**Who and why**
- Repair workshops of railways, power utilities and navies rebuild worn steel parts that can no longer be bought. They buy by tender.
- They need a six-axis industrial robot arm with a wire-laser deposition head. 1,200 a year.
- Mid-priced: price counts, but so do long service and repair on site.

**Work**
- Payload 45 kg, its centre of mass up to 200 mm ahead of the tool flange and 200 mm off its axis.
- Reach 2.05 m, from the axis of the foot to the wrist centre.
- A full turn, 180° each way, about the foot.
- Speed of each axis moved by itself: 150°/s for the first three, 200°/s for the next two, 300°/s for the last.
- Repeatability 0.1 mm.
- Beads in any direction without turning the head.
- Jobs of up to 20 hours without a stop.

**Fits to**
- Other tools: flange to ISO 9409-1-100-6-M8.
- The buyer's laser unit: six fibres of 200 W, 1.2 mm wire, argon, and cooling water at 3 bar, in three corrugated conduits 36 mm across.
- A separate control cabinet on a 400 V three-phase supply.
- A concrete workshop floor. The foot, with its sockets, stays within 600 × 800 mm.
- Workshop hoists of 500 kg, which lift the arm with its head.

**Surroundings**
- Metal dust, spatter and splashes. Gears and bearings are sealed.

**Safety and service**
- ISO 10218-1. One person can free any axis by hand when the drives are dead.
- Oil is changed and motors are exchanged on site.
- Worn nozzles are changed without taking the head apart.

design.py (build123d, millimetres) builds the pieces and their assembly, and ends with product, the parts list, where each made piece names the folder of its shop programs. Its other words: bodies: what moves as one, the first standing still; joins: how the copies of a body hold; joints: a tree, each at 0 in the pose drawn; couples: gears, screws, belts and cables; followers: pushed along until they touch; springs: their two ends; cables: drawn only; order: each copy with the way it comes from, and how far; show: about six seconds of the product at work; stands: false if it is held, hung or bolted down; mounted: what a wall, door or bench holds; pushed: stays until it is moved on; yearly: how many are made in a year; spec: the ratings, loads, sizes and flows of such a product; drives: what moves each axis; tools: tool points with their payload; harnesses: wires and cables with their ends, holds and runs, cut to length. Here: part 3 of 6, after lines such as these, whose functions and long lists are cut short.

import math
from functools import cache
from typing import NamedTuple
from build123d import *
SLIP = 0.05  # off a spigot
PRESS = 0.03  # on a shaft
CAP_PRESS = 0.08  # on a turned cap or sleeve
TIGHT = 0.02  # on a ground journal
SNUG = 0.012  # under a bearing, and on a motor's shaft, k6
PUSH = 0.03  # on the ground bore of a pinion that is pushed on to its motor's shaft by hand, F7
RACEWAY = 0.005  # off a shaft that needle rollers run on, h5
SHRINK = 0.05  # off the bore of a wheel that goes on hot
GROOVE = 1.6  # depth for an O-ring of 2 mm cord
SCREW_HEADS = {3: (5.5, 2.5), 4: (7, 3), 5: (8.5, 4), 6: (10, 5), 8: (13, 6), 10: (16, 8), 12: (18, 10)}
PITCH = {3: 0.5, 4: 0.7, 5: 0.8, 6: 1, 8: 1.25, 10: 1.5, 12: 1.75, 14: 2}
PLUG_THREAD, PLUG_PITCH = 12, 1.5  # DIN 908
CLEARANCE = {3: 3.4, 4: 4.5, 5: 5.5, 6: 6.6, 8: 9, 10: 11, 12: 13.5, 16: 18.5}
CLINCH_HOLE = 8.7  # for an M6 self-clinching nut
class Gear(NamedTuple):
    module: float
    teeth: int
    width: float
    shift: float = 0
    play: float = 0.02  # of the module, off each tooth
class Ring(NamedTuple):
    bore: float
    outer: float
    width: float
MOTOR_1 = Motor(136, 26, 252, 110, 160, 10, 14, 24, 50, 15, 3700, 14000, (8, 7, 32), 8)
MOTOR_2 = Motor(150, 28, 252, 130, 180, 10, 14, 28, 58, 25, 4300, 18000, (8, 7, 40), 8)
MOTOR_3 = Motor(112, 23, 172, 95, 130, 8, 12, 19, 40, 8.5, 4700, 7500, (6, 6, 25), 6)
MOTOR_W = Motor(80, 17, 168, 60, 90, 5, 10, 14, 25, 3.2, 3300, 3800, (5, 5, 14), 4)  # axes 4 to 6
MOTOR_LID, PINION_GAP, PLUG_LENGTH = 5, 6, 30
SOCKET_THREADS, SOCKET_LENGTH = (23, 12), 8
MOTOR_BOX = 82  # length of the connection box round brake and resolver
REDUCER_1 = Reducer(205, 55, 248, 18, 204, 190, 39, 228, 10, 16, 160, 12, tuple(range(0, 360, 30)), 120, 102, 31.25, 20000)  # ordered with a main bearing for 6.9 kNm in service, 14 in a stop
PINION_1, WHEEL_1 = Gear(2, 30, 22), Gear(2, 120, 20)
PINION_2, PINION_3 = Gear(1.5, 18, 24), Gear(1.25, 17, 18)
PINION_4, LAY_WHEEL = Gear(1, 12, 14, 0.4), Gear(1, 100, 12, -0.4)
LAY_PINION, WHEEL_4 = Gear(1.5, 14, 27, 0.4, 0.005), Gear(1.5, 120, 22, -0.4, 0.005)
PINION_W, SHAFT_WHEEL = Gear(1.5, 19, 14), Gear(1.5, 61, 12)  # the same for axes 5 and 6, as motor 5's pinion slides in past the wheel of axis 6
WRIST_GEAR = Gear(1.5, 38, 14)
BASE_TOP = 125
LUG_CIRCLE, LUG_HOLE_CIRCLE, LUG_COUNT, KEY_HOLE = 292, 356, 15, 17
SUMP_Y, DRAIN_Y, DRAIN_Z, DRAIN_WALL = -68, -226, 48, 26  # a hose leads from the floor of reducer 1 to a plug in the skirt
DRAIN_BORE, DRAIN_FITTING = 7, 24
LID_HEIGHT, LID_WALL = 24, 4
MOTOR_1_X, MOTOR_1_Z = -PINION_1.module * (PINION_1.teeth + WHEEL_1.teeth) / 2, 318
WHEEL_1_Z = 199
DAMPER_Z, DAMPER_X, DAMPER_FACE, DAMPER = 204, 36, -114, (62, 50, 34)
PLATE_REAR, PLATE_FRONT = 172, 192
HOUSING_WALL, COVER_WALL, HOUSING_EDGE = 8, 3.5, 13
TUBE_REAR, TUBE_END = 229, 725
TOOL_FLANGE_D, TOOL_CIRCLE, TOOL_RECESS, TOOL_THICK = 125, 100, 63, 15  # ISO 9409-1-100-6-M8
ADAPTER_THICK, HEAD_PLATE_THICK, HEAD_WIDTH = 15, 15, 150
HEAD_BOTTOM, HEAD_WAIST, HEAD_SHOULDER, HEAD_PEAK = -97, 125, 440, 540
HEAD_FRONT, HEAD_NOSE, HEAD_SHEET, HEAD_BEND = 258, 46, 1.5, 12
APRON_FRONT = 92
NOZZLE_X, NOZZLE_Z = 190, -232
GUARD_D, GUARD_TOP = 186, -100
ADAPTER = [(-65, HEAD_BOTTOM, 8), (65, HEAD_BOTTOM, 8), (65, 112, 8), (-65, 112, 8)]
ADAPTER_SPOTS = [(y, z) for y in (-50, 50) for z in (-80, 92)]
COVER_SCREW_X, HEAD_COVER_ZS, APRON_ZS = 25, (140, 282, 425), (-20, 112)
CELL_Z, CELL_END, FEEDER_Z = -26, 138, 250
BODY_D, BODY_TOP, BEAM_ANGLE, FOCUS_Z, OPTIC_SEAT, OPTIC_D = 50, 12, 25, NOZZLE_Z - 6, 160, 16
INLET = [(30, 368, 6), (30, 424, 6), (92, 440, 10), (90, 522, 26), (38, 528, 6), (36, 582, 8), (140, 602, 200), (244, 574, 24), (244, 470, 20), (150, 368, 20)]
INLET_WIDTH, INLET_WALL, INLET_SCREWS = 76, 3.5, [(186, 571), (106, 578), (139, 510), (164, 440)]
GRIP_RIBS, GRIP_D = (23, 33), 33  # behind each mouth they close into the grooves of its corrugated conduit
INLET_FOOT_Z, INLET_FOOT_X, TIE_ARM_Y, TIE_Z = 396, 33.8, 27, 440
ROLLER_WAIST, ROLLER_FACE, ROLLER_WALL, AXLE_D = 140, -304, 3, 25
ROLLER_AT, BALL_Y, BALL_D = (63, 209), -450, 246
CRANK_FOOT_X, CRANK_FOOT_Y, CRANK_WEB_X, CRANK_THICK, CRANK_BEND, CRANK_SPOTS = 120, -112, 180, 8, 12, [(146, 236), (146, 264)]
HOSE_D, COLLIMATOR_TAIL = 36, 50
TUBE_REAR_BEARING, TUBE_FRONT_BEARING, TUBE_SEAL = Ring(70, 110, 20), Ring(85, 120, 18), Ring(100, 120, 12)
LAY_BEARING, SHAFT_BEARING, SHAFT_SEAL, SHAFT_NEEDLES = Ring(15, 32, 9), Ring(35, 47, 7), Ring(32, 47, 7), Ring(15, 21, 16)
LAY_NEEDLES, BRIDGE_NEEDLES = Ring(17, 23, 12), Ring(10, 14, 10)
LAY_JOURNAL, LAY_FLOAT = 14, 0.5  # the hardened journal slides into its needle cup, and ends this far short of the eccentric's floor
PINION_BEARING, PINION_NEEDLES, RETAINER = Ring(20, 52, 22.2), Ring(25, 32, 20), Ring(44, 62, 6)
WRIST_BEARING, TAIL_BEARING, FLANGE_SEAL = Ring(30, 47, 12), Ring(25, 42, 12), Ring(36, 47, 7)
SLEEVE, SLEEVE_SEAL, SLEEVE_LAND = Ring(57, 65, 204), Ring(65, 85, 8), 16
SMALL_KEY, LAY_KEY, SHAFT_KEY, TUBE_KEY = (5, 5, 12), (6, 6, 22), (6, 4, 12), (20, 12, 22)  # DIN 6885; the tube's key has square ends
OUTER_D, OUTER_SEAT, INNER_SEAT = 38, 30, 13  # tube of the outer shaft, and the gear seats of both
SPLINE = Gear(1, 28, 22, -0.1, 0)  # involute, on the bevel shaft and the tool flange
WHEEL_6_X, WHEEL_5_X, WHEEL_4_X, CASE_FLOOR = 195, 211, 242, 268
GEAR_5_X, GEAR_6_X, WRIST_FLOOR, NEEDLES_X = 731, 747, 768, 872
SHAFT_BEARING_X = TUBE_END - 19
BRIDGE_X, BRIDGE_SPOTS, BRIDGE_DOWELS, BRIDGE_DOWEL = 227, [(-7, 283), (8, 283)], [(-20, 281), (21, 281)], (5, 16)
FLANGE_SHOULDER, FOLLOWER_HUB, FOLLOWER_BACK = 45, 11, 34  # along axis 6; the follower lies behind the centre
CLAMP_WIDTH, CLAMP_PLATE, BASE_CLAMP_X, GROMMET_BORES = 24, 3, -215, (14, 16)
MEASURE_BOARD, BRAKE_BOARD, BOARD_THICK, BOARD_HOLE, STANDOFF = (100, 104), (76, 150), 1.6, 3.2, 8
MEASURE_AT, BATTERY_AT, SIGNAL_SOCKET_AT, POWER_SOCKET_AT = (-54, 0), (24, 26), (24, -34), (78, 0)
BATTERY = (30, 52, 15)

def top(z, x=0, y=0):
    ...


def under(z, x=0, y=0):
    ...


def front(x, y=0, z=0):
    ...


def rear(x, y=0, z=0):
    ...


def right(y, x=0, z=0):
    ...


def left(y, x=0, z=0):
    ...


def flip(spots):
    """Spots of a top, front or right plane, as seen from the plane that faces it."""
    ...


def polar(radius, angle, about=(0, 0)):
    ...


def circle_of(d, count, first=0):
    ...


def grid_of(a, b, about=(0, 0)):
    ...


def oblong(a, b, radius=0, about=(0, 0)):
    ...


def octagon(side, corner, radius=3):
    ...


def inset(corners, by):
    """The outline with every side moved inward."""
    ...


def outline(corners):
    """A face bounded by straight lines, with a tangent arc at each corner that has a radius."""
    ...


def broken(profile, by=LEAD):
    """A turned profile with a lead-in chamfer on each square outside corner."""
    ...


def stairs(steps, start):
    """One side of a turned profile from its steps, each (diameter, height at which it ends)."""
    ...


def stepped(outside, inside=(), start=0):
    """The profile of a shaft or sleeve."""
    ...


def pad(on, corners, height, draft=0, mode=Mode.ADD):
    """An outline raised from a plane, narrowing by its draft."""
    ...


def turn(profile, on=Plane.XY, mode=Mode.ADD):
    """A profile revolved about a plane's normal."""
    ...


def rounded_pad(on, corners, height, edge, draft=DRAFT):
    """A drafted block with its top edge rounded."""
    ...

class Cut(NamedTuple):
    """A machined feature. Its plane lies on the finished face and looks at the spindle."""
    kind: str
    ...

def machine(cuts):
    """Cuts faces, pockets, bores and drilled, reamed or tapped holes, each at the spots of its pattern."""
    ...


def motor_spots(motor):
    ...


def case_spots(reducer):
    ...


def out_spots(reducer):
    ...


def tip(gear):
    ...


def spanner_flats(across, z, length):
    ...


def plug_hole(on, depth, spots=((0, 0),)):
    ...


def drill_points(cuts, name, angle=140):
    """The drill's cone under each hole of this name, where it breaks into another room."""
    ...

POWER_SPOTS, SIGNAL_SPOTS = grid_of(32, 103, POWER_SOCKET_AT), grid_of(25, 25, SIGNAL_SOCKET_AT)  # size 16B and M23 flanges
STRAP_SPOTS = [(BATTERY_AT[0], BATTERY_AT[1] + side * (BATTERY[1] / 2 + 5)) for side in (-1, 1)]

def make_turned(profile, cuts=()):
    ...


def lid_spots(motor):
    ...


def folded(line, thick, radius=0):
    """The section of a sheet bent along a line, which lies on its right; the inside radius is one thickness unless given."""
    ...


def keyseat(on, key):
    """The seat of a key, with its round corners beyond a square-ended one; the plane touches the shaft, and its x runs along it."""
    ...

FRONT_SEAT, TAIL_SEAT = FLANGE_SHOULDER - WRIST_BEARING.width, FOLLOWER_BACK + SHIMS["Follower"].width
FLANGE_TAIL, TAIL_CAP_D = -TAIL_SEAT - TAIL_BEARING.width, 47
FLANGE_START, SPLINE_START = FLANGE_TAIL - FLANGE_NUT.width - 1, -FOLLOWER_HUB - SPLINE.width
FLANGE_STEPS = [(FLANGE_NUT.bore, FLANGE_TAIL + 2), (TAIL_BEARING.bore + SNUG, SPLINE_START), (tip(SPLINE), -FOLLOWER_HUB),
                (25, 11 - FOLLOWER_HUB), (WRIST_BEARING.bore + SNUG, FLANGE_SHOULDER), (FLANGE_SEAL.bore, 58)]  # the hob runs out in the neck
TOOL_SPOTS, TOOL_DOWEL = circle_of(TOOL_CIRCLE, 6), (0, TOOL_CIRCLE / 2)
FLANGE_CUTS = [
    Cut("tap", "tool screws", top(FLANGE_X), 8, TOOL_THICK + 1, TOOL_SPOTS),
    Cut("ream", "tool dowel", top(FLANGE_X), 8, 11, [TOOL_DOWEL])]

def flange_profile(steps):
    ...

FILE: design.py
def make_tool_flange():
    with BuildPart() as flange:
        turn(flange_profile(FLANGE_STEPS))
        hob(SPLINE, SPLINE_START)
        machine(FLANGE_CUTS)
    return flange.part


FLANGE_SPACER = stepped([(36, FRONT_SEAT)], [(WRIST_BEARING.bore + 0.2, FRONT_SEAT)], -FOLLOWER_HUB)


def make_flange_spacer():
    """The flange nut clamps both bearings, the shim and the follower on it; its length is ground to the bearings' preload."""
    return make_turned(FLANGE_SPACER)


TAIL_CAP = broken([(0, 10), (20, 10), (20, 0), ((TAIL_CAP_D + CAP_PRESS) / 2, 0), ((TAIL_CAP_D + CAP_PRESS) / 2, 14), (0, 14)], 1)


def make_tail_cap():
    return make_turned(TAIL_CAP)


# ================================================================ gears and shafts
class Toothed(NamedTuple):
    gear: Gear
    start: float
    outside: list
    inside: list = ()
    key: tuple = ()
    cuts: tuple = ()
    cove: float = 0  # radius in both corners of the second step, a neck


def shaft_keyseats(d, key, places):
    return [keyseat(Plane((d / 2 + PRESS, 0, z), (0, 0, 1), (1, 0, 0)), key) for z in places]


def blind_pinion(gear, start, outside, motor, depth, cove=0):
    """A pinion that reaches beyond its motor's shaft. Its keyway runs out into a cross hole, and the end screw passes along its axis."""
    length, relief = outside[-1][1], motor.key[0] + 1
    cuts = (Cut("drill", "run-out of the keyway", front(outside[0][0] / 2, 0, depth - relief / 2 - 0.5), relief, outside[0][0] / 2),
            Cut("drill", "end screw", top(length), CLEARANCE[motor.end_screw], length - depth + 1))
    return Toothed(gear, start, outside, [(motor.shaft + PUSH, depth), (0, length)], motor.key, cuts, cove)


# The teeth are ground after hardening; here the hob gives their finished size
PINION_1_END = MOTOR_1_Z - WHEEL_1_Z - 5
END_FLOAT = 0.2  # of the inner shaft, each way
INNER_HUB = WHEEL_5_X - WHEEL_6_X - END_FLOAT
WHEEL_1_SPOTS = circle_of(REDUCER_1.core - 14, 6)
TEETH_4_END = BRIDGE_X - 1 - PLATE_REAR - PINION_GAP
TEETH_4 = TEETH_4_END - PINION_4.width
LAY_HUB, LAY_SHOULDER, LAY_TEETH_END = 28, *(x - PLATE_FRONT + LAY_BEARING.width for x in (BRIDGE_X - 2, CASE_FLOOR))
LAY_TEETH = LAY_TEETH_END - LAY_PINION.width
GEARS = {
    "motor 1 pinion": blind_pinion(PINION_1, PINION_1_END - PINION_1.width, [(38, PINION_1_END - PINION_1.width), (tip(PINION_1), PINION_1_END)], MOTOR_1, 48),
    "motor 2 pinion": blind_pinion(PINION_2, 92, [(42, 64), (22, 92), (tip(PINION_2), 116)], MOTOR_2, 55),
    "motor 3 pinion": blind_pinion(PINION_3, 62, [(30, 44), (17, 62), (tip(PINION_3), 80)], MOTOR_3, 37),
    "motor 4 pinion": blind_pinion(PINION_4, TEETH_4, [(24, 23), (10.2, TEETH_4), (tip(PINION_4), TEETH_4_END), (BRIDGE_NEEDLES.bore - RACEWAY, TEETH_4_END + 11)], MOTOR_W, 19.5, 1.5),
    "motor 5 pinion": Toothed(PINION_W, 32, [(24, 32), (tip(PINION_W), 46)], [(MOTOR_W.shaft + PUSH, 46)], MOTOR_W.key),
    "motor 6 pinion": Toothed(PINION_W, 16, [(24, 16), (tip(PINION_W), 30)], [(MOTOR_W.shaft + PUSH, 30)], MOTOR_W.key),
    "centre gear": Toothed(WHEEL_1, 0, [(tip(WHEEL_1), WHEEL_1.width)], [(76, 10), (208, WHEEL_1.width)],
                           cuts=(Cut("drill", "screw holes", top(10), CLEARANCE[6], 11, WHEEL_1_SPOTS),)),
    "lay wheel": Toothed(LAY_WHEEL, LAY_HUB - LAY_WHEEL.width, [(30, LAY_HUB - LAY_WHEEL.width), (tip(LAY_WHEEL), LAY_HUB)], [(18, LAY_HUB)], LAY_KEY),
    "lay shaft": Toothed(LAY_PINION, LAY_TEETH, [(LAY_BEARING.bore, LAY_BEARING.width), (18 + PRESS, LAY_SHOULDER), (21, LAY_SHOULDER + 3), (18, LAY_TEETH), (tip(LAY_PINION), LAY_TEETH_END),
                                                 (LAY_NEEDLES.bore - RACEWAY, LAY_TEETH_END + LAY_JOURNAL)], cuts=shaft_keyseats(18, LAY_KEY, [LAY_SHOULDER - LAY_HUB / 2])),
    "tube wheel": Toothed(WHEEL_4, 0, [(tip(WHEEL_4), WHEEL_4.width), (85, CASE_FLOOR - WHEEL_4_X)], [(TUBE_REAR_BEARING.bore - SHRINK, CASE_FLOOR - WHEEL_4_X)], TUBE_KEY),
    "outer shaft wheel": Toothed(SHAFT_WHEEL, 0, [(tip(SHAFT_WHEEL), 12), (38, TUBE_REAR - WHEEL_5_X)], [(OUTER_SEAT, TUBE_REAR - WHEEL_5_X)], SHAFT_KEY),
    "inner shaft wheel": Toothed(SHAFT_WHEEL, 0, [(tip(SHAFT_WHEEL), 12), (28, INNER_HUB)], [(INNER_SEAT, INNER_HUB)], SMALL_KEY),
    "outer shaft gear": Toothed(WRIST_GEAR, 0, [(tip(WRIST_GEAR), 14)], [(OUTER_SEAT, 14)], SHAFT_KEY),
    "inner shaft gear": Toothed(WRIST_GEAR, 0, [(tip(WRIST_GEAR), 14)], [(INNER_SEAT, 14)], SMALL_KEY),
    "tilt input gear": Toothed(WRIST_GEAR, 0, [(tip(WRIST_GEAR), 14), (28, WRIST_FLOOR - GEAR_5_X)], [(PINION_BEARING.bore, WRIST_FLOOR - GEAR_5_X)], SHAFT_KEY),
    "turn input gear": Toothed(WRIST_GEAR, 0, [(tip(WRIST_GEAR), 14), (28, WRIST_FLOOR - GEAR_6_X)], [(PINION_BEARING.bore, WRIST_FLOOR - GEAR_6_X)], SHAFT_KEY)}


PRESSURE = math.radians(20)


def half_tooth(gear):
    """Half the angle that a tooth spans on its pitch circle, in radians."""
    return (math.pi / 2 + 2 * gear.shift * math.tan(PRESSURE) - gear.play) / gear.teeth


def along_flank(foot, outer):
    """Stations from a flank's foot to its tip, closer where it curves most."""
    return [foot + (outer - foot) * share for share in (0, 0.06, 0.25, 0.5, 0.75, 1)]


def tooth_gaps(gear):
    """The gaps that the hob cuts, with an involute tooth centred on x."""
    def half_gap(radius):
        there = math.acos(base / radius)
        return 180 / gear.teeth - math.degrees(half_tooth(gear) + math.tan(PRESSURE) - PRESSURE - math.tan(there) + there)

    outer, root, base = tip(gear) / 2 + 0.1 * gear.module, tip(gear) / 2 - 2.25 * gear.module, gear.module * gear.teeth / 2 * math.cos(PRESSURE)
    foot = max(root, base)
    side, corner = [polar(r, half_gap(r)) for r in along_flank(foot, outer)], polar(root, half_gap(foot))
    edges = [*(Edge.make_spline([Vector(p) for p in points]) for points in (side, flip(side))),
             Edge.make_three_point_arc(side[-1], (outer, 0), flip(side)[-1]), Edge.make_three_point_arc(corner, (root, 0), *flip([corner]))]
    if foot > root:
        edges += [Edge.make_line(corner, side[0]), Edge.make_line(*flip([corner, side[0]]))]
    return [Rot(0, 0, 360 * (k + 0.5) / gear.teeth) * Face(Wire(edges)) for k in range(gear.teeth)]


def hob(gear, start):
    extrude([top(start) * gap for gap in tooth_gaps(gear)], gear.width, dir=(0, 0, 1), mode=Mode.SUBTRACT)


def keyway_reach(spec):
    return spec.inside[0][0] / 2 + spec.key[1] * 0.375 + 0.2


def keyway_length(spec):
    return spec.cuts[0].on.origin.Z if spec.cuts else spec.outside[-1][1]


def gear_blank(spec):
    return [(r, z, spec.cove) if spec.cove and r == spec.outside[1][0] / 2 else (r, z) for r, z in stepped(spec.outside, spec.inside)]


def hobbed(spec):
    """The gear and the height at which its gaps begin; they run out through a cove."""
    return spec.gear._replace(width=spec.gear.width + spec.cove), spec.start - spec.cove


def make_gear(name):
    spec = GEARS[name]
    with BuildPart() as gear:
        turn(gear_blank(spec))
        hob(*hobbed(spec))
        if spec.key:
            pad(Plane.XY, oblong(keyway_reach(spec), spec.key[0], 0, (keyway_reach(spec) / 2, 0)), keyway_length(spec), mode=Mode.SUBTRACT)
        machine(spec.cuts)
    return gear.part


OUTER_END, INNER_END = GEAR_6_X - END_FLOAT, GEAR_6_X + 16
OUTER_BORE, NEEDLE_SEAT = 20, 30
OUTER_STEPS = [(OUTER_SEAT + TIGHT, TUBE_REAR), (SHAFT_BEARING.bore + SNUG, TUBE_REAR + SHAFT_BEARING.width), (OUTER_D, SHAFT_BEARING_X),
               (SHAFT_BEARING.bore + SNUG, SHAFT_BEARING_X + SHAFT_BEARING.width), (SHAFT_SEAL.bore, GEAR_5_X), (OUTER_SEAT + TIGHT, OUTER_END)]
OUTER_BORES = [(SHAFT_NEEDLES.outer, WHEEL_5_X + NEEDLE_SEAT), (OUTER_BORE, OUTER_END - NEEDLE_SEAT), (SHAFT_NEEDLES.outer, OUTER_END)]

INNER_STEPS = [(INNER_SEAT + TIGHT, WHEEL_6_X + INNER_HUB), (SHAFT_NEEDLES.bore - RACEWAY, GEAR_6_X), (INNER_SEAT + TIGHT, INNER_END)]
OUTER_CUTS = shaft_keyseats(OUTER_SEAT, SHAFT_KEY, (WHEEL_5_X + 9, GEAR_5_X + 7.5))
INNER_CUTS = shaft_keyseats(INNER_SEAT, SMALL_KEY, (WHEEL_6_X + 8, GEAR_6_X + 7.5))


def long_shaft(steps, bores, start):
    """Each step has a lead-in, for the bearings and for the lips of the seals."""
    return broken(stairs(steps, start) + stairs(bores or [(0, steps[-1][1])], start)[::-1], 0.35)


def make_outer_shaft():
    return make_turned(long_shaft(OUTER_STEPS, OUTER_BORES, WHEEL_5_X), OUTER_CUTS)


def make_inner_shaft():
    return make_turned(long_shaft(INNER_STEPS, (), WHEEL_6_X), INNER_CUTS)


# ================================================================ motors, bought as units
def ring_profile(bore, outer, start, end):
    return broken([(bore / 2, start), (outer / 2, start), (outer / 2, end), (bore / 2, end)])


def ring_groove(bore, z, way):
    """A face groove for an O-ring of 2 mm cord."""
    return [(bore / 2 - 0.4, z), (bore / 2 + 2.4, z), (bore / 2 + 2.4, z + way * GROOVE), (bore / 2 - 0.4, z + way * GROOVE)]


def motor_section(motor):
    with BuildSketch() as section:
        add(outline(octagon(motor.side, motor.corner)))
        with Locations(motor_spots(motor)):
            Circle(motor.screw + 1, mode=Mode.SUBTRACT)
    return section.sketch


def motor_stations(motor):
    """Ends of the magnet stack, start of the rear chamber, end of the brake, end of the resolver."""
    return [round(motor.length * share) for share in (0.14, 0.58, 0.68, 0.82, 0.92)]


def motor_sockets(motor):
    """Mouths of the power and the resolver socket."""
    if motor in (MOTOR_1, MOTOR_2):
        return [front(motor.side / 2 + 6, y, motor.length - 44) for y in (-15, 15)]
    if motor == MOTOR_3:
        return [front(motor.side / 2 + 6, y, motor.length - 110) for y in (-15, 15)]
    return [top(motor.length + 6, 0, y) for y in (-15, 15)]


def make_motor_stator(motor):
    first, last, chamber, _, resolver = motor_stations(motor)
    exposed, sockets = motor in (MOTOR_1, MOTOR_2), motor_sockets(motor)
    with BuildPart() as stator:
        pad(Plane.XY, octagon(motor.side, motor.side * 0.06), motor.flange)
        extrude(motor_section(motor), motor.length)
        turn(stepped([(motor.pilot - SLIP, 1)], start=-3))
        pad(Plane((sockets[0].origin + sockets[1].origin) / 2, (0, 1, 0), sockets[0].z_dir), oblong(58, 34, 8), -7)
        if exposed:  # cooling grooves, and the seam of the connection box
            with PolarLocations(motor.side / 2, 4), Locations([(0, y, (motor.length - MOTOR_BOX) / 2 + 8) for y in (-26, 26)]):
                Box(4, 6, motor.length - MOTOR_BOX - 36, mode=Mode.SUBTRACT)
            for socket, d in zip(sockets, SOCKET_THREADS):
                turn(stepped([(d, SOCKET_LENGTH)], start=-1), socket)
            for on in (left(motor.side / 2, 22), left(motor.side / 2, 36), front(motor.side / 2, 38)):  # screws of the box
                turn(stepped([(6, 2.5)], [(0, 1), (3, 2.5)], -1), Plane(Pos(0, 0, motor.length - MOTOR_BOX + 20) * on.location))
            seam = outline(oblong(200, 200)) - outline(inset(octagon(motor.side, motor.corner), 1))
            extrude(top(motor.length - MOTOR_BOX) * seam, 1.5, mode=Mode.SUBTRACT)
        steps = [(motor.shaft + 6.1, first - 0.1), (motor.side * 0.5 + 1, last + 0.1), (motor.shaft + 6.1, chamber), (motor.side * 0.76, motor.length + 1 if exposed else resolver + 4)]
        turn([(0, -4), *((d / 2, z) for (d, end), begin in zip(steps, [-4, *(s[1] for s in steps)]) for z in (begin, end)), (0, steps[-1][1])], mode=Mode.SUBTRACT)
        machine([Cut("drill", "flange", top(motor.flange), CLEARANCE[motor.screw], motor.flange, motor_spots(motor)),
                 *([Cut("tap", "lid", top(motor.length), 4, 10, lid_spots(motor))] if exposed else [])])
        turn(ring_groove(motor.pilot + 6, 0, 1), mode=Mode.SUBTRACT)
    return stator.part


def rotor_cuts(motor):
    return [*shaft_keyseats(motor.shaft, motor.key, [motor.key[2] / 2 + 3 - motor.reach]), Cut("tap", "end screw", under(-motor.reach), motor.end_screw, 2 * motor.end_screw + 6)]


def make_motor_rotor(motor):
    first, last, _, _, resolver = motor_stations(motor)
    shaft = stepped([(motor.shaft + SNUG, -PINION_GAP), (motor.shaft + 6, first), (motor.side * 0.5, last), (motor.shaft + 6, resolver)], start=-motor.reach)
    return make_turned(shaft, rotor_cuts(motor))


def make_brake(motor):
    _, _, chamber, brake, _ = motor_stations(motor)
    return make_turned(stepped([(motor.side * 0.7, brake - 10), (motor.side * 0.6, brake - 5), (motor.side * 0.7, brake)], [(motor.shaft + 6.2, brake)], chamber))


def make_resolver(motor):
    return make_turned(ring_profile(motor.shaft + 6.6, motor.shaft + 28, *motor_stations(motor)[3:]))


# ================================================================ cycloidal reducers, bought as units
def carrier_start(reducer):
    return -reducer.sunk + (SLEEVE_SEAL.width + 1 if reducer == REDUCER_1 else 0)


SUMP_PORT = plug_hole(under(-REDUCER_1.sunk, 0, SUMP_Y), SLEEVE_SEAL.width)


def make_reducer_case(reducer):
    start, end = carrier_start(reducer), reducer.height - 4
    bore = [(reducer.output + 0.1, -22.05), (reducer.output + 3.1, -9.95), (reducer.output + 0.1, 4.95), (reducer.output + 8.1, 17.05), (reducer.output + 0.1, end)]
    with BuildPart() as case:
        turn(stepped([(reducer.body - SLIP, 0), (reducer.rim, reducer.flange), (reducer.neck, end)],
                     [(SLEEVE_SEAL.outer, start - 1)] * (reducer == REDUCER_1) + bore, -reducer.sunk))
        turn(ring_groove(reducer.body + 4, 0, 1), mode=Mode.SUBTRACT)
        machine([Cut("drill", "case screws", top(reducer.flange), CLEARANCE[reducer.case_screw], reducer.flange, case_spots(reducer)), *[SUMP_PORT] * (reducer == REDUCER_1)])
    return case.part


def output_holes(reducer):
    return Cut("tap", "output screws", top(reducer.height), reducer.out_screw, 24, out_spots(reducer))


def make_reducer_output(reducer):
    end = reducer.height + 5
    with BuildPart() as output:
        turn(stepped([(reducer.output, -22), (reducer.output + 3, -10), (reducer.output, 5), (reducer.output + 8, 17), (reducer.output, reducer.height), (reducer.spigot - SLIP, end)],
                     [(reducer.core + 0.1, 9.95), (reducer.core + 12.1, 20.05),
                      *([(reducer.core + 0.1, end)] if reducer == REDUCER_1 else [(reducer.core + 0.1, 31), (0, end)])], carrier_start(reducer)))
        turn(ring_groove(reducer.spigot + 8, reducer.height, -1), mode=Mode.SUBTRACT)
        machine([output_holes(reducer)])
    return output.part


CENTRE_GEAR_HOLES = Cut("tap", "centre gear screws", top(WHEEL_1_Z - BASE_TOP), 6, 13, WHEEL_1_SPOTS)


def make_reducer_input(reducer, pinion=None, mouth=0):
    """The eccentric shaft: hollow on axis 1, toothed inside for the motor's pinion on axes 2 and 3."""
    steps = [(reducer.core, 10), (reducer.core + 12, 20)]
    if reducer == REDUCER_1:
        face = CENTRE_GEAR_HOLES.on.origin.Z
        return make_turned(stepped(steps + [(reducer.core, face), (76 - SLIP, face + 6)], [(SLEEVE.outer + 4, face + 6)], carrier_start(reducer)), [CENTRE_GEAR_HOLES])
    spec = GEARS[pinion]
    with BuildPart() as shaft:
        turn(stepped(steps + [(reducer.core, 30)], start=mouth + spec.start))
        with BuildSketch(top(mouth + spec.start)):
            Circle(tip(spec.gear) / 2)
            add(tooth_gaps(spec.gear), mode=Mode.SUBTRACT)
            Circle(tip(spec.gear) / 2 - 1.8 * spec.gear.module)
            scale(by=1.015)
        extrude(amount=spec.gear.width + 1, mode=Mode.SUBTRACT)
        machine([Cut("drill", "room for the end screw", under(mouth + spec.outside[-1][1]), spec.cuts[1].size + 6, spec.cuts[1].size + 1)])
    return shaft.part


# ================================================================ standard parts
@cache
def make_screw(size, length):
    head, key = SCREW_HEADS[size]
    with BuildPart() as screw:
        turn([(0, -length), (size / 2 - 0.4, -length), (size / 2, 0.4 - length), (size / 2, 0), (head / 2, 0), (head / 2, size * 0.9), (head * 0.45, size), (0, size)])
        pad(top(size), circle_of(key / math.cos(math.radians(30)), 6), -size * 0.55, mode=Mode.SUBTRACT)
    return screw.part


@cache
def make_plug():
    with BuildPart() as plug:
        turn(stepped([(PLUG_THREAD, 0), (17, 3)], start=-10))
        pad(top(3), circle_of(7, 6), -7, mode=Mode.SUBTRACT)
    return plug.part


@cache
def make_drain_plug():
    """It seals in its taper thread, and needs no spot face."""
    with BuildPart() as plug:
        turn(stepped([(PLUG_THREAD, 0)], start=-10))
        pad(top(0), circle_of(7, 6), -5, mode=Mode.SUBTRACT)
    return plug.part


def make_drain_union():
    with BuildPart() as union:
        turn(stepped([(PLUG_THREAD, 1), (16, DRAIN_FITTING)], [(DRAIN_BORE, DRAIN_FITTING)], -9))
        with Locations((0, 0, 1)):
            add(make_nut(PLUG_THREAD, 17, 7))
    return union.part


ELBOW_OUTLET = left(0, 0, BASE_TOP - REDUCER_1.sunk - DRAIN_Z - 4)  # the hose falls toward the plug


def make_drain_elbow():
    with BuildPart() as elbow:
        turn(stepped([(PLUG_THREAD, 0), (18, ELBOW_OUTLET.origin.Z + 10)], start=-7))
        add(make_nut(PLUG_THREAD, 19, 6))
        turn(stepped([(16, DRAIN_FITTING)]), ELBOW_OUTLET)
        machine([Cut("drill", "inlet", under(-7), DRAIN_BORE, ELBOW_OUTLET.origin.Z + 13), Cut("drill", "outlet", ELBOW_OUTLET.offset(DRAIN_FITTING), DRAIN_BORE - 0.5, DRAIN_FITTING)])
    return elbow.part


@cache
def make_hole_plug():
    """Its two ribs are squeezed into the hole."""
    return make_turned(stepped([(KEY_HOLE - 2, -6), (KEY_HOLE + 1.4, -4.5), (KEY_HOLE - 2, -3), (KEY_HOLE + 1.4, -1.5), (KEY_HOLE - 2, 0), (KEY_HOLE + 3, 1.5)], start=-8))


@cache
def make_nut(thread, flats, height):
    corner = flats / math.sqrt(3)
    with BuildPart() as nut:
        pad(Plane.XY, circle_of(2 * corner, 6), height)
        turn(broken([(thread / 2, 0), (corner + 0.1, 0), (corner + 0.1, height), (thread / 2, height)], flats / 20), mode=Mode.INTERSECT)
    return nut.part


@cache
def make_nylon_nut():
    with BuildPart() as nut:
        add(make_nut(4, 7, 3.2))
        turn([(2, 2.5), (3.1, 2.5), (3.1, 5, 0.8), (2, 5)])
    return nut.part


@cache
def make_clinch_nut():
    return make_turned([(3, -0.9), (CLINCH_HOLE / 2, -0.9), (CLINCH_HOLE / 2, 0), (5.5, 0), (5.5, 4), (3, 4)])


@cache
def make_lock_nut(size):
    with BuildPart() as nut:
        turn(ring_profile(size.bore, size.outer, 0, size.width))
        with PolarLocations(size.outer / 2, 4):
            Box(size.outer * 0.07 + 1, size.outer * 0.08 + 1, 3 * size.width, mode=Mode.SUBTRACT)
    return nut.part


@cache
def make_ring(bore, outer, width):
    return make_turned(ring_profile(bore, outer, 0, width))


def make_needle_cup(size):
    """A drawn cup is sold oversize, and takes its size from the bore."""
    return make_ring(size.bore, size.outer + 0.04, size.width)


@cache
def make_pin(d, length):
    return make_turned(stepped([(d, length)]))


@cache
def make_key(key):
    with BuildPart() as bar:
        pad(Plane.XY, oblong(key[2], key[0], 0 if key == TUBE_KEY else key[0] / 2), key[1])
    return bar.part


@cache
def make_o_ring(bore):
    with BuildPart() as ring:
        Torus(bore / 2 + 1, 1)
    return ring.part


@cache
def make_bearing_ring(size, inner):
    """One ring of a rolling bearing; the inner one carries the row of balls or rollers."""
    middle, ball, half = (size.bore + size.outer) / 4, (size.outer - size.bore) / 7, size.width / 2
    land, edge, play = (middle - ball * 0.4, size.bore / 2, 0) if inner else (middle + ball * 0.4, size.outer / 2, 0.03)
    with BuildPart() as ring:
        turn(broken([(edge, 0), (land, 0), (land, size.width), (edge, size.width)], 0.3))
        turn([polar(ball + play, angle + 22.5, (middle, half)) for angle in range(0, 360, 45)], mode=Mode.ADD if inner else Mode.SUBTRACT)
    return ring.part


@cache
def make_lip_seal(size):
    a, b, w = size.bore / 2, size.outer / 2, size.width
    return make_turned([(a + 1, 0), (b, 0), (b, w), (b - 1.5, w), (b - 1.5, 2), (a + 2.5, 2), (a + 2, w - 1), (a, w - 1), (a, w - 2.5)])


@cache
def make_damper():
    with BuildPart() as damper:
        pad(Plane.XY, oblong(*DAMPER[:2], 5), DAMPER[2])
        chamfer(damper.faces().sort_by(Axis.Z)[-1].edges(), 3)
        machine([Cut("drill", "screws", top(DAMPER[2]), d, depth, [(-15, 0), (15, 0)]) for d, depth in ((15, DAMPER[2] - 9), (9, DAMPER[2]))])
    return damper.part


@cache
def make_clamp(size):
    bores, pitch, length, height = size
    with BuildPart() as clamp:
        pad(front(-CLAMP_WIDTH / 2), oblong(length, height, 3, (0, height / 2)), CLAMP_WIDTH)
        pad(top(height), oblong(CLAMP_WIDTH - 2, length - 8, 3), CLAMP_PLATE)
        machine([*(Cut("bore", "cable", front(CLAMP_WIDTH / 2, side * pitch / 2, height / 2), bore, CLAMP_WIDTH) for side, bore in zip((-1, 1), bores)),
                 Cut("drill", "screw", top(height + CLAMP_PLATE), CLEARANCE[6], height + CLAMP_PLATE)])
    return clamp.part


@cache
def make_grommet(bore):
    return make_turned(stepped([(26, -HOUSING_WALL), (24, 0), (30, 3)], [(bore, 3)], -HOUSING_WALL - 3))


def make_power_socket():
    with BuildPart() as socket:
        pad(Plane.XY, oblong(43, 113, 4), 4)
        pad(Plane.XY, oblong(43, 92, 4), 28)
        pad(Plane.XY, oblong(34, 84, 2), -18)
        pad(top(28), oblong(35, 84, 2), -18, mode=Mode.SUBTRACT)
        machine([Cut("drill", "screws", top(4, -POWER_SOCKET_AT[0], -POWER_SOCKET_AT[1]), CLEARANCE[4], 4, POWER_SPOTS)])
    return socket.part


def make_signal_socket():
    with BuildPart() as socket:
        pad(Plane.XY, oblong(32, 32, 3), 3)
        turn(stepped([(22, 0), (23, 22)], [(0, 8), (19, 22)], -14))
        machine([Cut("drill", "screws", top(3), CLEARANCE[3], 3, grid_of(25, 25))])
    return socket.part


def make_battery():
    with BuildPart() as pack:
        pad(Plane.XY, oblong(*BATTERY[:2], 4), BATTERY[2] + 3)
        pad(Plane.XY, oblong(12, BATTERY[1] + 18, 4), 3)
        machine([Cut("drill", "screws", top(3, -BATTERY_AT[0], -BATTERY_AT[1]), CLEARANCE[3], 3, STRAP_SPOTS)])
    return pack.part


def make_board(size, spots):
    with BuildPart() as board:
        with BuildSketch():
            Rectangle(*size)
            with Locations(spots):
                Circle(BOARD_HOLE / 2, mode=Mode.SUBTRACT)
        extrude(amount=BOARD_THICK)
    return board.part


@cache
def make_button():
    return make_turned(stepped([(4, -LID_WALL - 2), (13, -LID_WALL), (10.2, 0), (14, 2.5)], start=-8.8))


@cache
def make_motor_plug(size):
    d = size + 5
    return make_turned(stepped([(d, 12), (d - 3, PLUG_LENGTH - 7), (d - 1, PLUG_LENGTH)], [(size, SOCKET_LENGTH + 0.5), (0, PLUG_LENGTH)]))


# ================================================================ hose holder: a ball-ended roller beside the elbow
HUB_LENGTH, BALL_Z = 44, ROLLER_FACE - BALL_Y
ROLLER_AXLE = stepped([(AXLE_D - 0.1, HUB_LENGTH + 0.5), (36, HUB_LENGTH + 8)])
AXLE_CUTS = [Cut("tap", "bracket screw", under(0), 10, 22), Cut("drill", "spanner holes", top(HUB_LENGTH + 8), 5, 5, circle_of(24, 2))]
ROLLER_HUB = stepped([(176, 5), (ROLLER_WAIST - 2 * ROLLER_WALL - 1, HUB_LENGTH)], [(AXLE_D + 0.1, HUB_LENGTH)], 0.2)
CRANK_LINE = [(20, ROLLER_FACE), (CRANK_WEB_X, ROLLER_FACE), (CRANK_WEB_X, CRANK_FOOT_Y), (CRANK_FOOT_X, CRANK_FOOT_Y)]
CRANK_SIDE = [(CRANK_WEB_X + 1, 220), (CRANK_WEB_X + 1, 280), (84, 280, 10), (34, 222, 20), (34, 182, 24), (86, 182, 20), (92, 220, 6)]
ROLLER_SCREW_SEATS = [Plane(Rot(0, 0, angle) * front(ROLLER_WAIST / 2, 0, 18).location) for angle in (40, 130, 190)]
CRANK_CUTS = [Cut("drill", "foot screws", left(CRANK_FOOT_Y), CLEARANCE[8], CRANK_THICK + 1, flip(CRANK_SPOTS)),
              Cut("drill", "ways for the driver", right(ROLLER_FACE), 16, CRANK_THICK + 1, CRANK_SPOTS)]
HUB_CUTS = [Cut("tap", "shell screws", on, 5, 19) for on in ROLLER_SCREW_SEATS]
BALL_CUTS = [Cut("drill", "screw holes", on, CLEARANCE[5], ROLLER_WALL + 2) for on in ROLLER_SCREW_SEATS]


def make_holder_bracket(drilled=True):
    """It carries the roller outside the plane in which the lower arm swings; its web stands ahead of the arm when the damper is fully squeezed."""
    with BuildPart() as bracket:
        pad(top(170), folded(CRANK_LINE, CRANK_THICK, CRANK_BEND), 120)
        pad(right(0), CRANK_SIDE, 400, mode=Mode.INTERSECT)
        fillet(bracket.edges().filter_by_position(Axis.X, CRANK_FOOT_X - 1, CRANK_FOOT_X + 1).filter_by(Axis.Y), 6)
        machine([Cut("drill", "axle screw", right(ROLLER_FACE), CLEARANCE[10], CRANK_THICK, [ROLLER_AT]), *CRANK_CUTS * drilled])
    return bracket.part


HOOP_ROD, HOOP_R, HOOP_BEND, HOOP_SLOPE, HOOP_TURN = 8, 44, 14, 12, 130
HOOP_FOOT, HOOP_LEGS = (CRANK_WEB_X - CRANK_THICK - HOOP_ROD / 2, -278, 232), (62, 19, 16, 16)


@cache
def hoop_line():
    """The rod's centre line, and the plane of its eye, which looks along the conduits."""
    headings = [Vector(0, 0, 1).rotate(Axis.Y, angle) for angle in (0, 90 - HOOP_SLOPE, -HOOP_SLOPE, 180 - HOOP_SLOPE)]
    here, edges = Vector(HOOP_FOOT), []
    for heading, length, (about, angle, radius) in zip(headings, HOOP_LEGS, (
            (Vector(0, 1, 0), 90 - HOOP_SLOPE, HOOP_BEND), (Vector(0, -1, 0), 90, HOOP_BEND), (headings[1], 180, HOOP_R), (headings[1], HOOP_TURN, HOOP_R))):
        start, spoke = here + heading * length, heading.cross(about) * radius
        arc = [start - spoke + spoke.rotate(Axis((0, 0, 0), about), share * angle) for share in (0, 0.5, 1)]
        edges += [Edge.make_line(here, start), Edge.make_three_point_arc(*arc)]
        here = arc[-1]
    return Wire(edges), Plane(start - spoke, (0, 1, 0), headings[1])


def make_conduit_hoop():
    """It holds the three conduits together and on the roller, and lets them slide as the wrist turns."""
    with BuildPart() as hoop:
        with BuildSketch(Plane(HOOP_FOOT)):
            Circle(HOOP_ROD / 2)
        sweep(path=hoop_line()[0])
    return hoop.part


def ball_body(wall=0, start=5.5):
    with BuildPart() as body:
        with Locations((0, 0, BALL_Z)):
            Sphere(BALL_D / 2 - wall)
        turn([(0, start), (ROLLER_WAIST / 2 - wall, start), (ROLLER_WAIST / 2 - wall, BALL_Z), (0, BALL_Z)])
        fillet(body.edges().filter_by(GeomType.CIRCLE).filter_by_position(Axis.Z, 20, BALL_Z - 60), 12 + wall)
    return body.part


def make_holder_ball():
    with BuildPart() as ball:
        add(ball_body())
        add(ball_body(ROLLER_WALL), mode=Mode.SUBTRACT)
        machine(BALL_CUTS)
    return ball.part


def make_holder_hub():
    return make_turned(ROLLER_HUB, HUB_CUTS)


def make_holder_axle():
    return make_turned(ROLLER_AXLE, AXLE_CUTS)


# ================================================================ deposition head
HEAD_FACE = ADAPTER_THICK + HEAD_PLATE_THICK
ADAPTER_CUTS = [
    Cut("face", "screw seats", top(ADAPTER_THICK - 8.5), 14, 8.5, TOOL_SPOTS),
    Cut("drill", "tool flange screws", top(ADAPTER_THICK - 8.5), CLEARANCE[8], 7, TOOL_SPOTS),
    Cut("tap", "head plate screws", top(ADAPTER_THICK), 8, ADAPTER_THICK + 1, ADAPTER_SPOTS),
    Cut("bore", "centring ring", under(0), TOOL_RECESS, 6),
    Cut("ream", "dowel", under(0), 8, 11, flip([TOOL_DOWEL]))]


def make_head_adapter():
    with BuildPart() as adapter:
        pad(Plane.XY, ADAPTER, ADAPTER_THICK)
        machine(ADAPTER_CUTS)
    return adapter.part


CENTRING_RING = ring_profile(50, TOOL_RECESS - SLIP, 0, 12.5)


def make_centring_ring():
    return make_turned(CENTRING_RING)


HEAD_PLATE = oblong(HEAD_WIDTH, HEAD_SHOULDER - HEAD_BOTTOM, 3, (0, (HEAD_SHOULDER + HEAD_BOTTOM) / 2))
CELL_SPOTS, FEEDER_SPOTS, INLET_SPOTS = grid_of(100, 50, (0, CELL_Z)), grid_of(116, 110, (0, FEEDER_Z)), grid_of(30, 30, (0, INLET_FOOT_Z))
HOLDER_SPOTS = [(-33, CELL_Z), (33, CELL_Z)]
HEAD_PLATE_CUTS = [
    Cut("drill", "adapter screws", top(HEAD_PLATE_THICK), CLEARANCE[8], HEAD_PLATE_THICK + 0.5, ADAPTER_SPOTS),
    Cut("tap", "inlet screws", top(HEAD_PLATE_THICK), 5, HEAD_PLATE_THICK + 1, INLET_SPOTS),
    Cut("tap", "load cell and feeder screws", top(HEAD_PLATE_THICK), 6, HEAD_PLATE_THICK, CELL_SPOTS + FEEDER_SPOTS),
    Cut("tap", "cover screws", front(HEAD_WIDTH / 2, 0, COVER_SCREW_X - ADAPTER_THICK), 4, 10, [(z, 0) for z in HEAD_COVER_ZS + APRON_ZS]),
    Cut("tap", "cover screws", rear(-HEAD_WIDTH / 2, 0, COVER_SCREW_X - ADAPTER_THICK), 4, 10, [(z, 0) for z in HEAD_COVER_ZS + APRON_ZS])]


def make_head_plate():
    with BuildPart() as plate:
        pad(Plane.XY, HEAD_PLATE, HEAD_PLATE_THICK)
        machine(HEAD_PLATE_CUTS)
    return plate.part


COVER_EDGE, COVER_SIDE = COVER_SCREW_X - 6, HEAD_WIDTH / 2 + HEAD_SHEET
HEAD_COVER_LINE = [(COVER_EDGE, -COVER_SIDE), (HEAD_FRONT - HEAD_NOSE, -COVER_SIDE), (HEAD_FRONT, HEAD_NOSE - COVER_SIDE)]
HEAD_COVER_LINE += flip(HEAD_COVER_LINE)[::-1]
APRON_LINE = [(COVER_EDGE, -COVER_SIDE), (APRON_FRONT, -COVER_SIDE), (APRON_FRONT, COVER_SIDE), (COVER_EDGE, COVER_SIDE)]
SLOPE_END, APRON_WINDOW = HEAD_FRONT - HEAD_NOSE - 8, (92, 76, 4)


def side_holes(heights):
    return Cut("drill", "screw holes", right(-COVER_SIDE), CLEARANCE[4], 2 * COVER_SIDE, [(COVER_SCREW_X, z) for z in heights])


def make_head_cover():
    with BuildPart() as cover:
        pad(top(HEAD_WAIST), folded(HEAD_COVER_LINE, HEAD_SHEET, HEAD_BEND), HEAD_PEAK - HEAD_WAIST)
        pad(right(100), [(COVER_EDGE, HEAD_SHOULDER), (SLOPE_END, HEAD_PEAK), (COVER_EDGE, HEAD_PEAK)], 200, mode=Mode.SUBTRACT)
        machine([side_holes(HEAD_COVER_ZS)])
    return cover.part


def make_head_apron():
    with BuildPart() as apron:
        pad(top(HEAD_BOTTOM), folded(APRON_LINE, HEAD_SHEET), HEAD_WAIST - 1 - HEAD_BOTTOM)
        pad(front(APRON_FRONT, 0, CELL_Z), oblong(*APRON_WINDOW), -HEAD_SHEET, mode=Mode.SUBTRACT)
        machine([side_holes(APRON_ZS)])
    return apron.part


CELL_HOLES = Cut("tap", "holder screws", front(CELL_END), 6, 14, HOLDER_SPOTS)


def make_load_cell():
    with BuildPart() as cell:
        pad(front(HEAD_FACE, 0, CELL_Z), oblong(116, 66, 6), 8)
        pad(front(HEAD_FACE, 0, CELL_Z), oblong(80, 66, 5), CELL_END - HEAD_FACE - 34)
        pad(front(HEAD_FACE, 0, CELL_Z), oblong(60, 50, 5), CELL_END - HEAD_FACE)
        pad(front(CELL_END, 0, CELL_Z), oblong(84, 36, 5), -20)
        machine([Cut("drill", "screws", front(HEAD_FACE + 8), CLEARANCE[6], 8, CELL_SPOTS), CELL_HOLES])
    return cell.part


HOLDER_HEIGHT, HOLDER_BACK = 56, CELL_END - NOZZLE_X
HOLDER = [(HOLDER_BACK, -42, 2), (14, -42, 6), (36, -14, 6.5), (51, -14, 2), (51, 14, 2), (36, 14, 6.5), (14, 42, 6), (HOLDER_BACK, 42, 2)]
PINCH_SPOTS = [(44, HOLDER_HEIGHT / 2 + z) for z in (-14, 14)]
HOLDER_CUTS = [
    Cut("bore", "seat of the head body", top(HOLDER_HEIGHT), BODY_D, HOLDER_HEIGHT + 0.5),
    Cut("face", "screw seats", front(HOLDER_BACK + 19, 0, HOLDER_HEIGHT / 2 - CELL_Z), 11, 70, HOLDER_SPOTS),
    Cut("drill", "load cell screws", rear(HOLDER_BACK, 0, HOLDER_HEIGHT / 2 - CELL_Z), CLEARANCE[6], 20, flip(HOLDER_SPOTS)),
    Cut("tap", "pinch screws", left(14), 5, 14, flip(PINCH_SPOTS)),
    Cut("drill", "pinch screw clearance", right(-14), CLEARANCE[5], 14, PINCH_SPOTS),
    Cut("slit", "clamp slit", right(-1), [(BODY_D / 2 - 2, -1), (52, -1), (52, HOLDER_HEIGHT + 1), (BODY_D / 2 - 2, HOLDER_HEIGHT + 1)], 2)]


def make_body_clamp():
    with BuildPart() as clamp:
        pad(Plane.XY, HOLDER, HOLDER_HEIGHT)
        machine(HOLDER_CUTS)
    return clamp.part


def on_beam(along, aside):
    """Radius and height of a point beside one of the six laser beams, which meet at the wire's tip."""
    return polar(aside, -BEAM_ANGLE, polar(along, 90 - BEAM_ANGLE, (0, FOCUS_Z)))


OPTIC_SEATS = [Plane(Rot(0, 0, angle) * Pos(0, 0, FOCUS_Z) * Rot(0, BEAM_ANGLE, 0) * Pos(0, 0, OPTIC_SEAT)) for angle in range(30, 360, 60)]
GUARD_WALL, GUARD_BAND, STEM_END, WATER_Z = 1.5, 12, -196, -172
SNOUT_D, SNOUT_END, SNOUT_DEPTH, BEAM_WAY = 50, NOZZLE_Z + 20, 9, 6  # the cooled body reaches down to the gas nozzle; beams and argon pass by six holes
GAS_THREAD, GAS_PITCH = 44, 1
GUIDE_THREAD, NOZZLE_THREAD, STUB_LENGTH, STUB_RELIEF = 14, 12, 18, 4
GUIDE_D, WIRE_WAY = (d - PITCH[d] for d in (GUIDE_THREAD, NOZZLE_THREAD))
BODY_RIM = GUARD_D / 2 - GUARD_WALL - 0.2
BODY_CONE = OPTIC_SEAT + 1  # the seats are spot-faced into it
SNOUT = [(SNOUT_D, STEM_END + 1), (SNOUT_D - 10, STEM_END + 7), (SNOUT_D, WATER_Z + 2)]  # the beams enter by the groove
HEAD_BODY = broken([*stairs(SNOUT, SNOUT_END), (48, GUARD_TOP - 10), (BODY_RIM, GUARD_TOP - 10), (BODY_RIM, GUARD_TOP),
                    (on_beam(BODY_CONE, 0)[0] + (on_beam(BODY_CONE, 0)[1] - GUARD_TOP) / math.tan(math.radians(BEAM_ANGLE)), GUARD_TOP),
                    on_beam(BODY_CONE, -22), (BODY_D / 2 + 4, on_beam(BODY_CONE, -22)[1]), (BODY_D / 2 + 4, CELL_Z - HOLDER_HEIGHT / 2),
                    ((BODY_D - SLIP) / 2, CELL_Z - HOLDER_HEIGHT / 2), ((BODY_D - SLIP) / 2, BODY_TOP), (GUIDE_D / 2, BODY_TOP),
                    (GUIDE_D / 2, GUARD_TOP), (WIRE_WAY / 2, GUARD_TOP), (WIRE_WAY / 2, SNOUT_END)])
SNOUT_ROOM = [((GAS_THREAD - GAS_PITCH) / 2, SNOUT_END), ((GAS_THREAD - GAS_PITCH) / 2, STEM_END - 5), (11, STEM_END), (0, STEM_END), (0, SNOUT_END)]  # its roof is square to the beams
GUARD_SCREW_SEATS = [Plane(Rot(0, 0, angle) * front(GUARD_D / 2, 0, GUARD_TOP - 5).location) for angle in (0, 120, 240)]
GAS_PORT = Plane(Rot(0, 0, -30) * OPTIC_SEATS[0].location)
WATER_WAY, WATER_THREAD, FITTING_HEIGHT, OPTIC_PILOT, OPTIC_THREAD = 92, 10, 16, 14, 8
WATER_PORTS = [Plane(Pos(0, 15, WATER_Z) * Rot(0, 0, heading) * Rot(0, 23, 0) * Pos(0, 0, WATER_WAY)) for heading in (48, 132)]  # two holes that meet at the nozzle's thread
SLANTED_CUTS = [
    *([Cut("face", "collimator seat", on, 22, 4), Cut("ream", "collimator pilot", on, OPTIC_PILOT, 24), Cut("tap", "collimator", on, OPTIC_D, OPTIC_THREAD + 2, fine=1)] for on in OPTIC_SEATS),
    [Cut("face", "gas fitting's seat", GAS_PORT, 12, 4), Cut("drill", "gas way", GAS_PORT, 5, 24), Cut("tap", "gas fitting", GAS_PORT, 6, 8)],
    *([Cut("face", "water fitting's seat", on, 17, 8), Cut("drill", "water way", on, 8, WATER_WAY + 2), Cut("tap", "water fitting", on, WATER_THREAD, 9, fine=1)] for on in WATER_PORTS)]
SQUARE_CUTS = [*(Cut("tap", "guard screws", on, 3, 10) for on in GUARD_SCREW_SEATS),
               *(Cut("drill", "beam way", Plane(on.location * under(41 - OPTIC_SEAT).location), BEAM_WAY, 30) for on in OPTIC_SEATS),
               Cut("tap", "wire guide", top(BODY_TOP), GUIDE_THREAD, STUB_LENGTH + 4), Cut("tap", "wire nozzle", under(STEM_END), NOZZLE_THREAD, STUB_LENGTH + 4)]
BODY_CUTS = [cut for cuts in SLANTED_CUTS for cut in cuts] + SQUARE_CUTS


def make_head_body():
    with BuildPart() as body:
        turn(HEAD_BODY)
        turn(SNOUT_ROOM, mode=Mode.SUBTRACT)
        machine([Cut("drill", "thread for the gas nozzle", under(SNOUT_END), GAS_THREAD, SNOUT_DEPTH)])
        machine(BODY_CUTS)
        drill_points(BODY_CUTS, "water way")
    return body.part


def make_collimator():
    """Three screws in its collar aim the beam and set its focus."""
    with BuildPart() as collimator:
        turn(stepped([(OPTIC_PILOT - TIGHT, -OPTIC_THREAD), (OPTIC_D, 0), (19, 9), (22, 15), (10, COLLIMATOR_TAIL)], start=-50))
        for spot in circle_of(16, 3):
            turn(stepped([(4.5, 18)], [(0, 16.5), (2, 18)], 14), top(0, *spot))
        machine(spanner_flats(17, 5, 8))
    return collimator.part


def make_water_fitting():
    with BuildPart() as fitting:
        turn(stepped([(WATER_THREAD, 0), (14, 2), (12, FITTING_HEIGHT)], [(4, FITTING_HEIGHT)], -6))
        with Locations((0, 0, 2)):
            add(make_nut(WATER_THREAD, 13, 8))
    return fitting.part


GUARD_FLOOR, GAS_HOLE, GUARD_BEND = SNOUT_END + 1, SNOUT_D + 0.4, 3.5
GUARD_LINE = [(GAS_HOLE / 2, GUARD_FLOOR), (29, GUARD_FLOOR), (60, -170), (GUARD_D / 2, GUARD_TOP - GUARD_BAND), (GUARD_D / 2, GUARD_TOP)]
GUARD_CUTS = [Cut("drill", "screw holes", on, CLEARANCE[3], GUARD_WALL + 1) for on in GUARD_SCREW_SEATS]


def make_nozzle_guard():
    return make_turned(folded(GUARD_LINE, GUARD_WALL, GUARD_BEND), GUARD_CUTS)


GAS_NECK, GAS_TOP = SNOUT_END + 3.5, SNOUT_END + SNOUT_DEPTH - 0.5
GAS_NOZZLE = broken([(7, NOZZLE_Z), (10, NOZZLE_Z), *stairs([(SNOUT_D, SNOUT_END), (GAS_THREAD - 1.5, GAS_NECK), (GAS_THREAD, GAS_TOP)], SNOUT_END - 2),
                     (19, GAS_TOP), (17, SNOUT_END - 2)], 0.25)
GAS_FLATS = spanner_flats(46, SNOUT_END - 3, 10)
GUIDE_TUBE, TUBE_SOCKET, FUNNEL_Z = Ring(3, 6, 266), 6.1, NOZZLE_Z + 26  # it keeps the 1.2 mm wire from buckling

WIRE_NOZZLE = broken([(0.8, NOZZLE_Z + 10), (2.5, NOZZLE_Z + 10), (8, STEM_END - 8), (8, STEM_END), (4.75, STEM_END), (4.75, STEM_END + STUB_RELIEF),
                      (NOZZLE_THREAD / 2, STEM_END + STUB_RELIEF), (NOZZLE_THREAD / 2, STEM_END + STUB_LENGTH), (TUBE_SOCKET / 2, STEM_END + STUB_LENGTH),
                      (TUBE_SOCKET / 2, FUNNEL_Z), (0.8, FUNNEL_Z - 1.35)], 0.3)
NOZZLE_FLATS = spanner_flats(14, STEM_END - 6, 16)


def make_gas_nozzle():
    """Bright copper. It screws into the water-cooled body, bears on its end face, and comes out with the guard in place."""
    return make_turned(GAS_NOZZLE, GAS_FLATS)


def make_wire_nozzle():
    return make_turned(WIRE_NOZZLE, NOZZLE_FLATS)


FEEDER_BOTTOM = FEEDER_Z - 50
GUIDE_TOP, TUBE_TOP = BODY_TOP + 80, FUNNEL_Z + GUIDE_TUBE.width + 0.5
GUIDE_STEPS = [(GUIDE_THREAD, BODY_TOP - STUB_RELIEF), (11, BODY_TOP), (24, BODY_TOP + 22), (16, BODY_TOP + 40), (26, BODY_TOP + 58), (18, GUIDE_TOP)]
GUIDE_BORE = [(3, GUIDE_TOP), (3, GUIDE_TOP - 20), (1.25, GUIDE_TOP - 21), (1.25, TUBE_TOP + 1.1), (TUBE_SOCKET / 2, TUBE_TOP), (TUBE_SOCKET / 2, BODY_TOP - STUB_LENGTH)]
WIRE_GUIDE = stepped(GUIDE_STEPS, start=BODY_TOP - STUB_LENGTH)[:-2] + GUIDE_BORE
GUIDE_SCREW_SEAT = front(12, 0, BODY_TOP + 45)  # its screw bears on the guide tube
GUIDE_CUTS = [*spanner_flats(24, BODY_TOP + 49, 22), Cut("tap", "guide screw", GUIDE_SCREW_SEAT, 4, 10)]


def make_wire_guide():
    return make_turned(WIRE_GUIDE, GUIDE_CUTS)


def make_guide_tube():
    with BuildPart() as tube:
        with BuildSketch():
            Circle(GUIDE_TUBE.outer / 2)
            Circle(GUIDE_TUBE.bore / 2, mode=Mode.SUBTRACT)
        extrude(amount=GUIDE_TUBE.width)
    return tube.part


def make_wire_feeder():
    with BuildPart() as feeder:
        pad(front(HEAD_FACE, 0, FEEDER_Z), oblong(132, 126, 8), 6)
        pad(front(HEAD_FACE, 0, FEEDER_Z), oblong(22, 100, 4), NOZZLE_X + 34 - HEAD_FACE)
        turn(stepped([(56, 100), (42, 126)]), front(HEAD_FACE, 30, FEEDER_Z))
        for side in (-1, 1):
            turn(stepped([(30, 22), (10, 26)]), right(0, NOZZLE_X + side * 16, FEEDER_Z))
        machine([Cut("drill", "screws", front(HEAD_FACE + 6), CLEARANCE[6], 6, FEEDER_SPOTS)])
    return feeder.part


INLET_MOUTHS = [Plane(at, (0, 1, 0), out) for at, out in (((37, 0, 555), (-1, 0, 0)), ((212, 0, 582), (-0.25, 0, 1)), ((142, 0, 597), (-0.45, 0, 1)))]


def inlet_cuts(side):
    """The right half takes the threads of the screws that close the two."""
    foot = Cut("drill", "plate screws", rear(HEAD_FACE), CLEARANCE[5], INLET_WALL + 1, flip([spot for spot in INLET_SPOTS if spot[0] * side > 0]))
    return [foot] + [Cut("tap", "closing screws", left(0), 5, 15, flip(INLET_SCREWS))] * (side < 0)


def inlet_body(side, wall=0):
    seam, corners = (left(0), flip(INLET)) if side > 0 else (right(0), INLET)
    return rounded_pad(seam, inset(corners, wall), INLET_WIDTH / 2 - wall, 5 - wall, 0.6)


def inlet_moulding(side):
    seam, spots = (left(0), flip(INLET_SCREWS)) if side > 0 else (right(0), INLET_SCREWS)
    height = INLET_WIDTH / 2
    hole = [(2, 0), (1.4, height - 3)] if side < 0 else [(CLEARANCE[5] / 2, 0), (CLEARANCE[5] / 2, INLET_WALL), (4.7, INLET_WALL), (5.2, height)]
    with BuildPart() as half:
        add(inlet_body(side))
        add(inlet_body(side, INLET_WALL), mode=Mode.SUBTRACT)
        pad(top(360, NOZZLE_X), oblong(102, 61, 4), 100, mode=Mode.SUBTRACT)
        for mouth, span in zip(INLET_MOUTHS, (42, 48, 42)):
            turn(stepped([(HOSE_D, 30)], start=-16), mouth, Mode.SUBTRACT)
            for depth in GRIP_RIBS:
                root = Plane(mouth.offset(-depth).origin + seam.z_dir * height, mouth.y_dir, -seam.z_dir)
                add(pad(root, oblong(span, 2.8), height, 0.8, Mode.PRIVATE) & inlet_body(side, 1))
            turn(stepped([(GRIP_D, 0)], start=-GRIP_RIBS[-1] - 4), mouth, Mode.SUBTRACT)
        for on in (Plane(seam.location * Pos(*spot)) for spot in spots):
            turn([(0, 0), (6.4 + 1.4 * side, 0), (6.8 + 1.4 * side, height - 2), (0, height - 2)], on)
            turn([(0, 0), *hole, (0, hole[-1][1])], on, Mode.SUBTRACT)
    return half.part
